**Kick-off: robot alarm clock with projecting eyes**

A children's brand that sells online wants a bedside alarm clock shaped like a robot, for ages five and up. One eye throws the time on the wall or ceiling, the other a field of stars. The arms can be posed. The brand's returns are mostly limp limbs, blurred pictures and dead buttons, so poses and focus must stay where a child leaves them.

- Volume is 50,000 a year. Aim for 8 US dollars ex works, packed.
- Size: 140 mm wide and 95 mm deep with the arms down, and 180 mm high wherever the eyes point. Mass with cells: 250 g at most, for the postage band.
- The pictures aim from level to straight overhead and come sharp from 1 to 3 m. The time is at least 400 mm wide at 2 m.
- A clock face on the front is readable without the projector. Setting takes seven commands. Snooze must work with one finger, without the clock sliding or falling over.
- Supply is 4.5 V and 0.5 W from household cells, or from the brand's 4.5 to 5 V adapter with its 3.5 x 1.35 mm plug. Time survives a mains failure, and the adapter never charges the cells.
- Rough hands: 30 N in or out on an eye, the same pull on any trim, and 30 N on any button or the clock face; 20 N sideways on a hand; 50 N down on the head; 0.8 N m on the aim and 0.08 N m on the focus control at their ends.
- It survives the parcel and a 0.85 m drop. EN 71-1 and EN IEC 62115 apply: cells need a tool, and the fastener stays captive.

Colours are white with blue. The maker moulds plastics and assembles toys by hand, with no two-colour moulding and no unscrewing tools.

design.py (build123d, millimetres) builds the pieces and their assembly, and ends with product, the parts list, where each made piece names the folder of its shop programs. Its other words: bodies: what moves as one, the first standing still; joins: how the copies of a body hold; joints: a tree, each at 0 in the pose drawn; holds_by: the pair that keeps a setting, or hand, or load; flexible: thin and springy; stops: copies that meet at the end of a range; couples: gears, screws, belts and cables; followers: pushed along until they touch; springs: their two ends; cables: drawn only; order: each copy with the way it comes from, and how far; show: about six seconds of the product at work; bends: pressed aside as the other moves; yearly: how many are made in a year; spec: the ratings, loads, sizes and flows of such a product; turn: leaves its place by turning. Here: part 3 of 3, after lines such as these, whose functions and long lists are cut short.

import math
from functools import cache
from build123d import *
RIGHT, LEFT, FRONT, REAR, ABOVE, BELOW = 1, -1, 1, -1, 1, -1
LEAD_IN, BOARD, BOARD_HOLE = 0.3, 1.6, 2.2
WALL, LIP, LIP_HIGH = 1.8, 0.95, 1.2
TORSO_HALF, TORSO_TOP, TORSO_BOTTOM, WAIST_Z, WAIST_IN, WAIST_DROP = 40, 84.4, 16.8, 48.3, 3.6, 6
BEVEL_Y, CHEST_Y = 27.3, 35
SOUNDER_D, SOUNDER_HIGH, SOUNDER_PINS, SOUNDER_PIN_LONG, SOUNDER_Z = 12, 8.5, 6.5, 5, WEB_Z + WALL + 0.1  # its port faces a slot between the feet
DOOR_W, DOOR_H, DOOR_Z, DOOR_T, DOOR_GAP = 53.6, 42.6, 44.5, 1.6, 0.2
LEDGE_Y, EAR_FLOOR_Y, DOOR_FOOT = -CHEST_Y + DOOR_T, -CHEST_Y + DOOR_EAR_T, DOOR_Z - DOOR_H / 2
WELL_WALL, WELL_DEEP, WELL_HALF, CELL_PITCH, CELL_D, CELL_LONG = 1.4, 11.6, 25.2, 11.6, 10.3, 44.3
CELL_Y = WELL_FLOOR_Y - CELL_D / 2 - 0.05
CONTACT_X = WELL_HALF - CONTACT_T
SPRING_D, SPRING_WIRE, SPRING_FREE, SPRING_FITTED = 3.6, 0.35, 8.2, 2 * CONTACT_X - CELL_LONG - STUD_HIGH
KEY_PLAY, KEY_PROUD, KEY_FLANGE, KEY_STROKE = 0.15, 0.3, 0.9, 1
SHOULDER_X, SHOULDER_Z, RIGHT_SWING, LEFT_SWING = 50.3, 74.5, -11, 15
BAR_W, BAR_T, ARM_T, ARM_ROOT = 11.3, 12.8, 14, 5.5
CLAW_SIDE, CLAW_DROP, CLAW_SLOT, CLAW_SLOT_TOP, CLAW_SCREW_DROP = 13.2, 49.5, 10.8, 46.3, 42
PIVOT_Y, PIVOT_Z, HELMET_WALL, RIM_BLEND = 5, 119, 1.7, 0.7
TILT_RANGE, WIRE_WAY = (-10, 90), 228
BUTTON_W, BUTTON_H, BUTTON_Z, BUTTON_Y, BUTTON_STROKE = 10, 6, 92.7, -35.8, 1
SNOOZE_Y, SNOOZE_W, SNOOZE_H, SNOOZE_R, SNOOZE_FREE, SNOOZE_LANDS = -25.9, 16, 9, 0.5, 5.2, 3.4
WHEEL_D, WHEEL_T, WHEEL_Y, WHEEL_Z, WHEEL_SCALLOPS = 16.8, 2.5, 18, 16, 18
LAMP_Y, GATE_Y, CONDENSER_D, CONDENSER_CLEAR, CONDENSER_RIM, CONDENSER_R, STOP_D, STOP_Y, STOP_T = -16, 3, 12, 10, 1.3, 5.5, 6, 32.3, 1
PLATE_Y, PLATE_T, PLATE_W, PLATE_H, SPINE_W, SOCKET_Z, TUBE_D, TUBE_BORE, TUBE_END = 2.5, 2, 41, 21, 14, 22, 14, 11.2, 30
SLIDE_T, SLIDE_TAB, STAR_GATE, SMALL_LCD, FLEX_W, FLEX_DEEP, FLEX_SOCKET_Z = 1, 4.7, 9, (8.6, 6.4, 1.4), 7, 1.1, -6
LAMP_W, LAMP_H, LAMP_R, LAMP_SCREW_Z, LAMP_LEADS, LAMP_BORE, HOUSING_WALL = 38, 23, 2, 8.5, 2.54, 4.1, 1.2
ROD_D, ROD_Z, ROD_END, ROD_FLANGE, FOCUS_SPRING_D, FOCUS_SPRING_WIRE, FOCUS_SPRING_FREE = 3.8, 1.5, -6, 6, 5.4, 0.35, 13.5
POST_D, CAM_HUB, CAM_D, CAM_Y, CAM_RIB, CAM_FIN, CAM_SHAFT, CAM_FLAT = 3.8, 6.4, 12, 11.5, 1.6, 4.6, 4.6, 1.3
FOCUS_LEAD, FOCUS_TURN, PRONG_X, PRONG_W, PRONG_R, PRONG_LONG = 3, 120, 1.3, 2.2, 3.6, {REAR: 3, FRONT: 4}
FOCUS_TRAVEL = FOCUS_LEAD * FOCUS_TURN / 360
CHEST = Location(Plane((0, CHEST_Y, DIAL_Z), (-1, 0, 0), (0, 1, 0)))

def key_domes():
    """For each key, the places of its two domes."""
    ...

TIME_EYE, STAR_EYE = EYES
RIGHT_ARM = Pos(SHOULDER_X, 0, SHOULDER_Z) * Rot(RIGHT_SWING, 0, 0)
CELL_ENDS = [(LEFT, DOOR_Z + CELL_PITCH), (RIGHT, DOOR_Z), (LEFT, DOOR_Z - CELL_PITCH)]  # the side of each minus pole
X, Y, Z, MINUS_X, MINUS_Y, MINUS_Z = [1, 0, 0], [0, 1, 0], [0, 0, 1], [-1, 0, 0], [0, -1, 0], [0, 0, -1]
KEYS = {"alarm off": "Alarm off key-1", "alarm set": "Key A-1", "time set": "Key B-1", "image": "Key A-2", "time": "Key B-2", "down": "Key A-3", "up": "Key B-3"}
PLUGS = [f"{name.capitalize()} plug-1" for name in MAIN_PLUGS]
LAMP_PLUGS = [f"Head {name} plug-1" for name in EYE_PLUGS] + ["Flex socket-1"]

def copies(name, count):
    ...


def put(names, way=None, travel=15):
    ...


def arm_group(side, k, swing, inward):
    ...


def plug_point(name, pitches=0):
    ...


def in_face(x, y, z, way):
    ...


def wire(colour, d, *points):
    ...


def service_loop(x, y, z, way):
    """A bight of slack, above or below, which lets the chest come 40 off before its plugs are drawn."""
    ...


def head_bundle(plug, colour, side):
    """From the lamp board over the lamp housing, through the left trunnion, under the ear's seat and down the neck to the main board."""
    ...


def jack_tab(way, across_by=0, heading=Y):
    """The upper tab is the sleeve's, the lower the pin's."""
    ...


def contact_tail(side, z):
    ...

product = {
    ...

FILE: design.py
    # The four friction rings run in silicone grease
    "joints": [
        {"name": "right shoulder", "type": "hinge", "on": "torso", "moves": "right arm", "at": [TORSO_HALF - WALL / 2, 0, SHOULDER_Z], "axis": X, "holds_by": ["Shoulder ring-1", "Front shell-1"]},
        {"name": "left shoulder", "type": "hinge", "on": "torso", "moves": "left arm", "at": [WALL / 2 - TORSO_HALF, 0, SHOULDER_Z], "axis": X, "holds_by": ["Shoulder ring-2", "Front shell-1"]},
        {"name": "tilt", "type": "hinge", "on": "torso", "moves": "face", "at": [0, PIVOT_Y, PIVOT_Z], "axis": X, "range": list(TILT_RANGE), "holds_by": ["Tilt ring-1", "Right helmet-1"]},
        {"name": "focus wheel", "type": "hinge", "on": "face", "moves": "wheel", "at": [0, PIVOT_Y + CAM_Y, PIVOT_Z + WHEEL_Z], "axis": Y, "range": [-FOCUS_TURN, FOCUS_TURN],
         "holds_by": ["Focus ring-1", "Twin tube-1"]},
        {"name": "focus", "type": "slide", "on": "face", "moves": "eyes", "at": [0, PIVOT_Y + TUBE_END, PIVOT_Z], "axis": Y, "range": [-FOCUS_TRAVEL, FOCUS_TRAVEL]},
        {"name": "snooze", "type": "slide", "on": "torso", "moves": "snooze button", "at": [0, BUTTON_Y, BUTTON_Z], "axis": Y, "range": [0, BUTTON_STROKE]},
        {"name": "switch", "type": "slide", "on": "torso", "moves": "plunger", "at": [0, SNOOZE_Y - 3, BUTTON_Z], "axis": Y, "range": [0, BUTTON_STROKE]},
        *[{"name": name, "type": "slide", "on": "torso", "moves": f"{name} key", "at": list(((CHEST * one).position + (CHEST * other).position) / 2), "axis": MINUS_Y, "range": [0, KEY_STROKE]}
          for name, (one, other) in zip(KEYS, key_domes())],
    ],
    "stops": [
        *[{"joint": "tilt", "at": end, "between": ["Chin-1", "Right helmet-1"]} for end in TILT_RANGE],
        *[{"joint": "focus wheel", "at": end, "between": ["Focus cam-1", "Lens carrier-1"]} for end in (-FOCUS_TURN, FOCUS_TURN)],
        {"joint": "snooze", "at": 0, "between": ["Snooze button-1", "Right helmet-1"]},
        {"joint": "snooze", "at": BUTTON_STROKE, "between": ["Snooze button-1", "Snooze switch-1"]},
        *[{"joint": name, "at": end, "between": [copy, other]} for name, copy in KEYS.items() for end, other in ((0, "Front shell-1"), (KEY_STROKE, "Main board-1"))],
    ],
    "couples": [{"follows": "focus", "drive": "focus wheel", "ratio": -FOCUS_LEAD / 360, "between": ["Lens carrier-1", "Focus cam-1"]}],
    "followers": [{"joint": "switch", "between": ["Switch plunger-1", "Snooze button-1"], "toward": -1}],
    "bends": [["Keypad-1", copy] for copy in KEYS.values()],
    "springs": [
        *[{"copy": f"Cell spring-{k + 1}", "from": ["torso", [side * CONTACT_X, CELL_Y, z]], "to": ["torso", [side * (CONTACT_X - SPRING_FITTED), CELL_Y, z]]} for k, (side, z) in enumerate(CELL_ENDS)],
        {"copy": "Focus spring-1", "from": ["face", [0, PIVOT_Y + PLATE_Y, PIVOT_Z + ROD_Z]], "to": ["eyes", [0, PIVOT_Y + ROD_END, PIVOT_Z + ROD_Z]]},
    ],
    # Rails
    #   4.5 V, 150 mA at most: three AAA cells and a 5 V adapter, through the supply plug, each with a 0.2 A resettable fuse and a diode.
    #     They share their minus, so the cells take over when the mains fails; a 5.6 V Zener diode trips the adapter's fuse if its voltage is too high
    #   3.0 V, 1 mA: the regulator on the main board, for the clock chip and both LCDs
    # Loads and inputs
    #   green and white lamp, about 15 mA each: a transistor each on the main board, through the lamp bundle
    #   projection LCD, 4 commons and 9 segments: the clock chip, through both head bundles, the lamp board and the flex tail in its socket
    #   sounder, 80 mA pulsed: a transistor on the main board, through the sounder plug
    #   chest LCD: the clock chip, through both contact strips; seven keys: carbon pills on the main board's pads
    #   snooze switch: an input of the clock chip, through the snooze plug
    # A drop of hot melt relieves each soldered end
    # The display bundle is nine wires of AWG 32 and the lamp bundle seven, each drawn as one
    "cables": [
        wire("red", 1, contact_tail(RIGHT, DOOR_Z + CELL_PITCH), *service_loop(22, -3, 76, ABOVE), plug_point("supply", 1)),
        wire("black", 1, contact_tail(LEFT, DOOR_Z - CELL_PITCH), ["torso", [-12, -6, 29], [1, 0.2, -0.3]], ["torso", [13, -3, 21], [1, 0, -0.6]], jack_tab(ABOVE, -0.5, MINUS_Y)),
        wire("red", 1, jack_tab(BELOW), ["torso", [15.8, 2.5, 20], [-0.2, -0.2, 1]], *service_loop(12, -2, 47, ABOVE), plug_point("supply")),
        wire("black", 1, jack_tab(ABOVE, 0.5), ["torso", [17.5, -1, 22], [-0.2, -0.2, 1]], *service_loop(10, -2, 47, ABOVE), plug_point("supply", -1)),
        *[wire(colour, 0.8, ["torso", [-side * SOUNDER_PINS / 2, 0, SOUNDER_Z + SOUNDER_HIGH + SOUNDER_PIN_LONG], Z], *service_loop(-5 - side, -3, 47, ABOVE), plug_point("sounder", -side / 2)) for colour, side in (("red", 1), ("black", -1))],
        *[wire(colour, 0.8, ["torso", [side * SNOOZE_LANDS / 2, SNOOZE_Y + BOARD, BUTTON_Z], Y], ["torso", [8 + 0.6 * side, -14 - 0.6 * side, 90], [0.6, 0.8, -0.1]], ["torso", [13 + 0.6 * side, -1, 82], MINUS_Z],
               *service_loop(13 + 0.6 * side, -2, 51, BELOW), plug_point("snooze", side / 2)) for colour, side in (("yellow", 1), ("black", -1))],
        head_bundle("display", "grey", 1),
        head_bundle("lamp", "orange", -1),
        wire("amber", 0.2, in_face(TIME_EYE, GATE_Y + 0.3, -SMALL_LCD[1] / 2, MINUS_Z), in_face(TIME_EYE, GATE_Y + 0.3, -PLATE_H / 2, MINUS_Z), in_face(TIME_EYE, 0, -LAMP_H / 2 - 2.5, MINUS_Y),
             in_face(TIME_EYE, LAMP_Y, -LAMP_H / 2 - 1.5, MINUS_Y), in_face(TIME_EYE, LAMP_Y - BOARD - 1, FLEX_SOCKET_Z - 4.4, Z)),
    ],
    "order": [
        {"group": "lamps", "steps": [put("Lamp board-1"), put(LAMP_PLUGS, MINUS_Y), put(["Green lamp-1", "White lamp-1"], Y)]},
        {"group": "wheel", "steps": [put("Focus cam-1"), put("Focus wheel-1", Y), put("Focus ring-1", MINUS_Y)]},
        {"group": "eyes", "steps": [put("Lens carrier-1"), put(copies("Lens", 2), Y), put(copies("Eye barrel", 2), Y, 30), put("@wheel", Z)]},
        # The small LCD is laid in its open pocket, and its tail is pushed into the flex socket once the lamp board is on
        {"group": "projectors", "steps": [put("Twin tube-1"), put("@eyes", Y, 40), put("Focus spring-1", MINUS_Y, 20), put("Rod screw-1", MINUS_Y, 20),
                                          put(["Projection LCD-1", "Star slide-1"], MINUS_Y, 22), put(copies("Condenser", 2), MINUS_Y, 22), put("Lamp housing-1", MINUS_Y, 22),
                                          put("@lamps", MINUS_Y), put(copies("Lamp screw", 2), MINUS_Y)]},
        {"group": "face", "steps": [put("Chin-1"), put("@projectors", Z, 40), put("Forehead-1", Z, 35), put(copies("Face screw", 2), MINUS_Z, 40), put("Tilt ring-1", X)]},
        {"group": "snooze", "steps": [put("Snooze board-1"), put(["Snooze switch-1", "Switch plunger-1"], MINUS_Y)]},
        {"group": "head", "steps": [put("Left helmet-1"), put("@face", X, 35), put("@snooze", X), put("Snooze button-1", X), put("Right helmet-1", X, 35),
                                    put(copies("Neck screw", 2), X, 30), put("Ear cap-1", X), put("Ear cap-2", MINUS_X)]},
        arm_group("Right", 1, RIGHT_SWING, MINUS_X),
        arm_group("Left", 2, LEFT_SWING, X),
        {"group": "main board", "steps": [put("Main board-1"), put(PLUGS, MINUS_Y)]},
        {"group": "display", "steps": [put("LCD frame-1"), put("Chest LCD-1", MINUS_Y), put("Keypad-1", MINUS_Y), put(copies("Contact strip", 2), MINUS_Y),
                                       put("@main board", MINUS_Y), put(copies("Frame screw", 4), MINUS_Y)]},
        {"group": "upper link", "steps": [put("Link contact-1"), put("Cell spring-1", X)]},
        {"group": "lower link", "steps": [put("Link contact-2"), put("Cell spring-2", MINUS_X)]},
        {"group": "minus contact", "steps": [put("End contact-2"), put("Cell spring-3", X)]},
        {"group": "chest", "steps": [put("Front shell-1"), put(copies("Toe cap", 2), Y), put("Window-1", MINUS_Y, 40), put(list(KEYS.values()), MINUS_Y, 40),
                                     put("@display", MINUS_Y, 35), put(copies("Board screw", 4), MINUS_Y, 35)]},
        put("Rear shell-1"), put("Door insert-1", Y, 35), put("DC jack-1", Y, 30), put(copies("Jack screw", 2), Y, 30),
        put("End contact-1", MINUS_Y, 20), put("@upper link", MINUS_Y, 20), put("@lower link", MINUS_Y, 20), put("@minus contact", MINUS_Y, 20),
        put("Sounder-1", Y), put("@head", [0, 0.75, 0.66], 20), put("@Right arm", Y, 20), put("@Left arm", Y, 20), put("@chest", Y, 25),
        put(copies("Body screw", 4), MINUS_Y, 65), put(copies("Cell", 3), MINUS_Y, 20), put("Retaining washer-1", MINUS_Y),
        put("Battery door-1", [0, -0.8, 0.6], 20) | {"turn": {"at": [0, -CHEST_Y, DOOR_FOOT], "axis": X, "angle": 30}},
        put("Door screw-1", MINUS_Y),
    ],
    # At 60 degrees time and stars lie on the ceiling and the wheel is still clear of the brow; the focus set there holds up to 90
    "show": [
        {"move": {"time": KEY_STROKE, "image": KEY_STROKE, "right shoulder": 60, "left shoulder": 32}, "seconds": 0.7},
        {"move": {"time": 0, "image": 0, "tilt": 60, "right shoulder": 110, "left shoulder": 84}, "light": True, "seconds": 1},
        {"move": {"focus wheel": FOCUS_TURN}, "light": True, "seconds": 0.6},
        {"move": {"focus wheel": -15}, "light": True, "seconds": 0.7},
        {"move": {"tilt": 85, "right shoulder": 180, "left shoulder": 154}, "light": True, "seconds": 1.1},
        {"move": {"snooze": BUTTON_STROKE, "tilt": 20, "right shoulder": 100, "left shoulder": -50}, "seconds": 1.1},
        {"move": {"snooze": 0, "alarm off": KEY_STROKE, "focus wheel": 0, "tilt": 0, "right shoulder": 0, "left shoulder": 0}, "seconds": 0.8},
        {"move": {"alarm off": 0}, "seconds": 0.2},
    ],
    "spec": {"size": [None, None, 160], "grams": 220, "volts": 4.5, "watts": 0.5,
             "loads": [*[{"on": "Eye barrel-1", "newtons": 30, "way": way} for way in (Y, MINUS_Y)],
                       {"joint": "tilt", "newton_metres": 0.8}, {"joint": "focus wheel", "newton_metres": 0.08},
                       {"on": "Arm front-1", "newtons": 20, "way": X, "at": list((RIGHT_ARM * Pos(0, ARM_T / 4, -CLAW_SCREW_DROP)).position)},
                       {"on": "Key A-1", "newtons": 30, "way": MINUS_Y}, {"on": "Snooze button-1", "newtons": 30, "way": Y},
                       {"on": "Right helmet-1", "newtons": 50, "way": MINUS_Z}]},
}
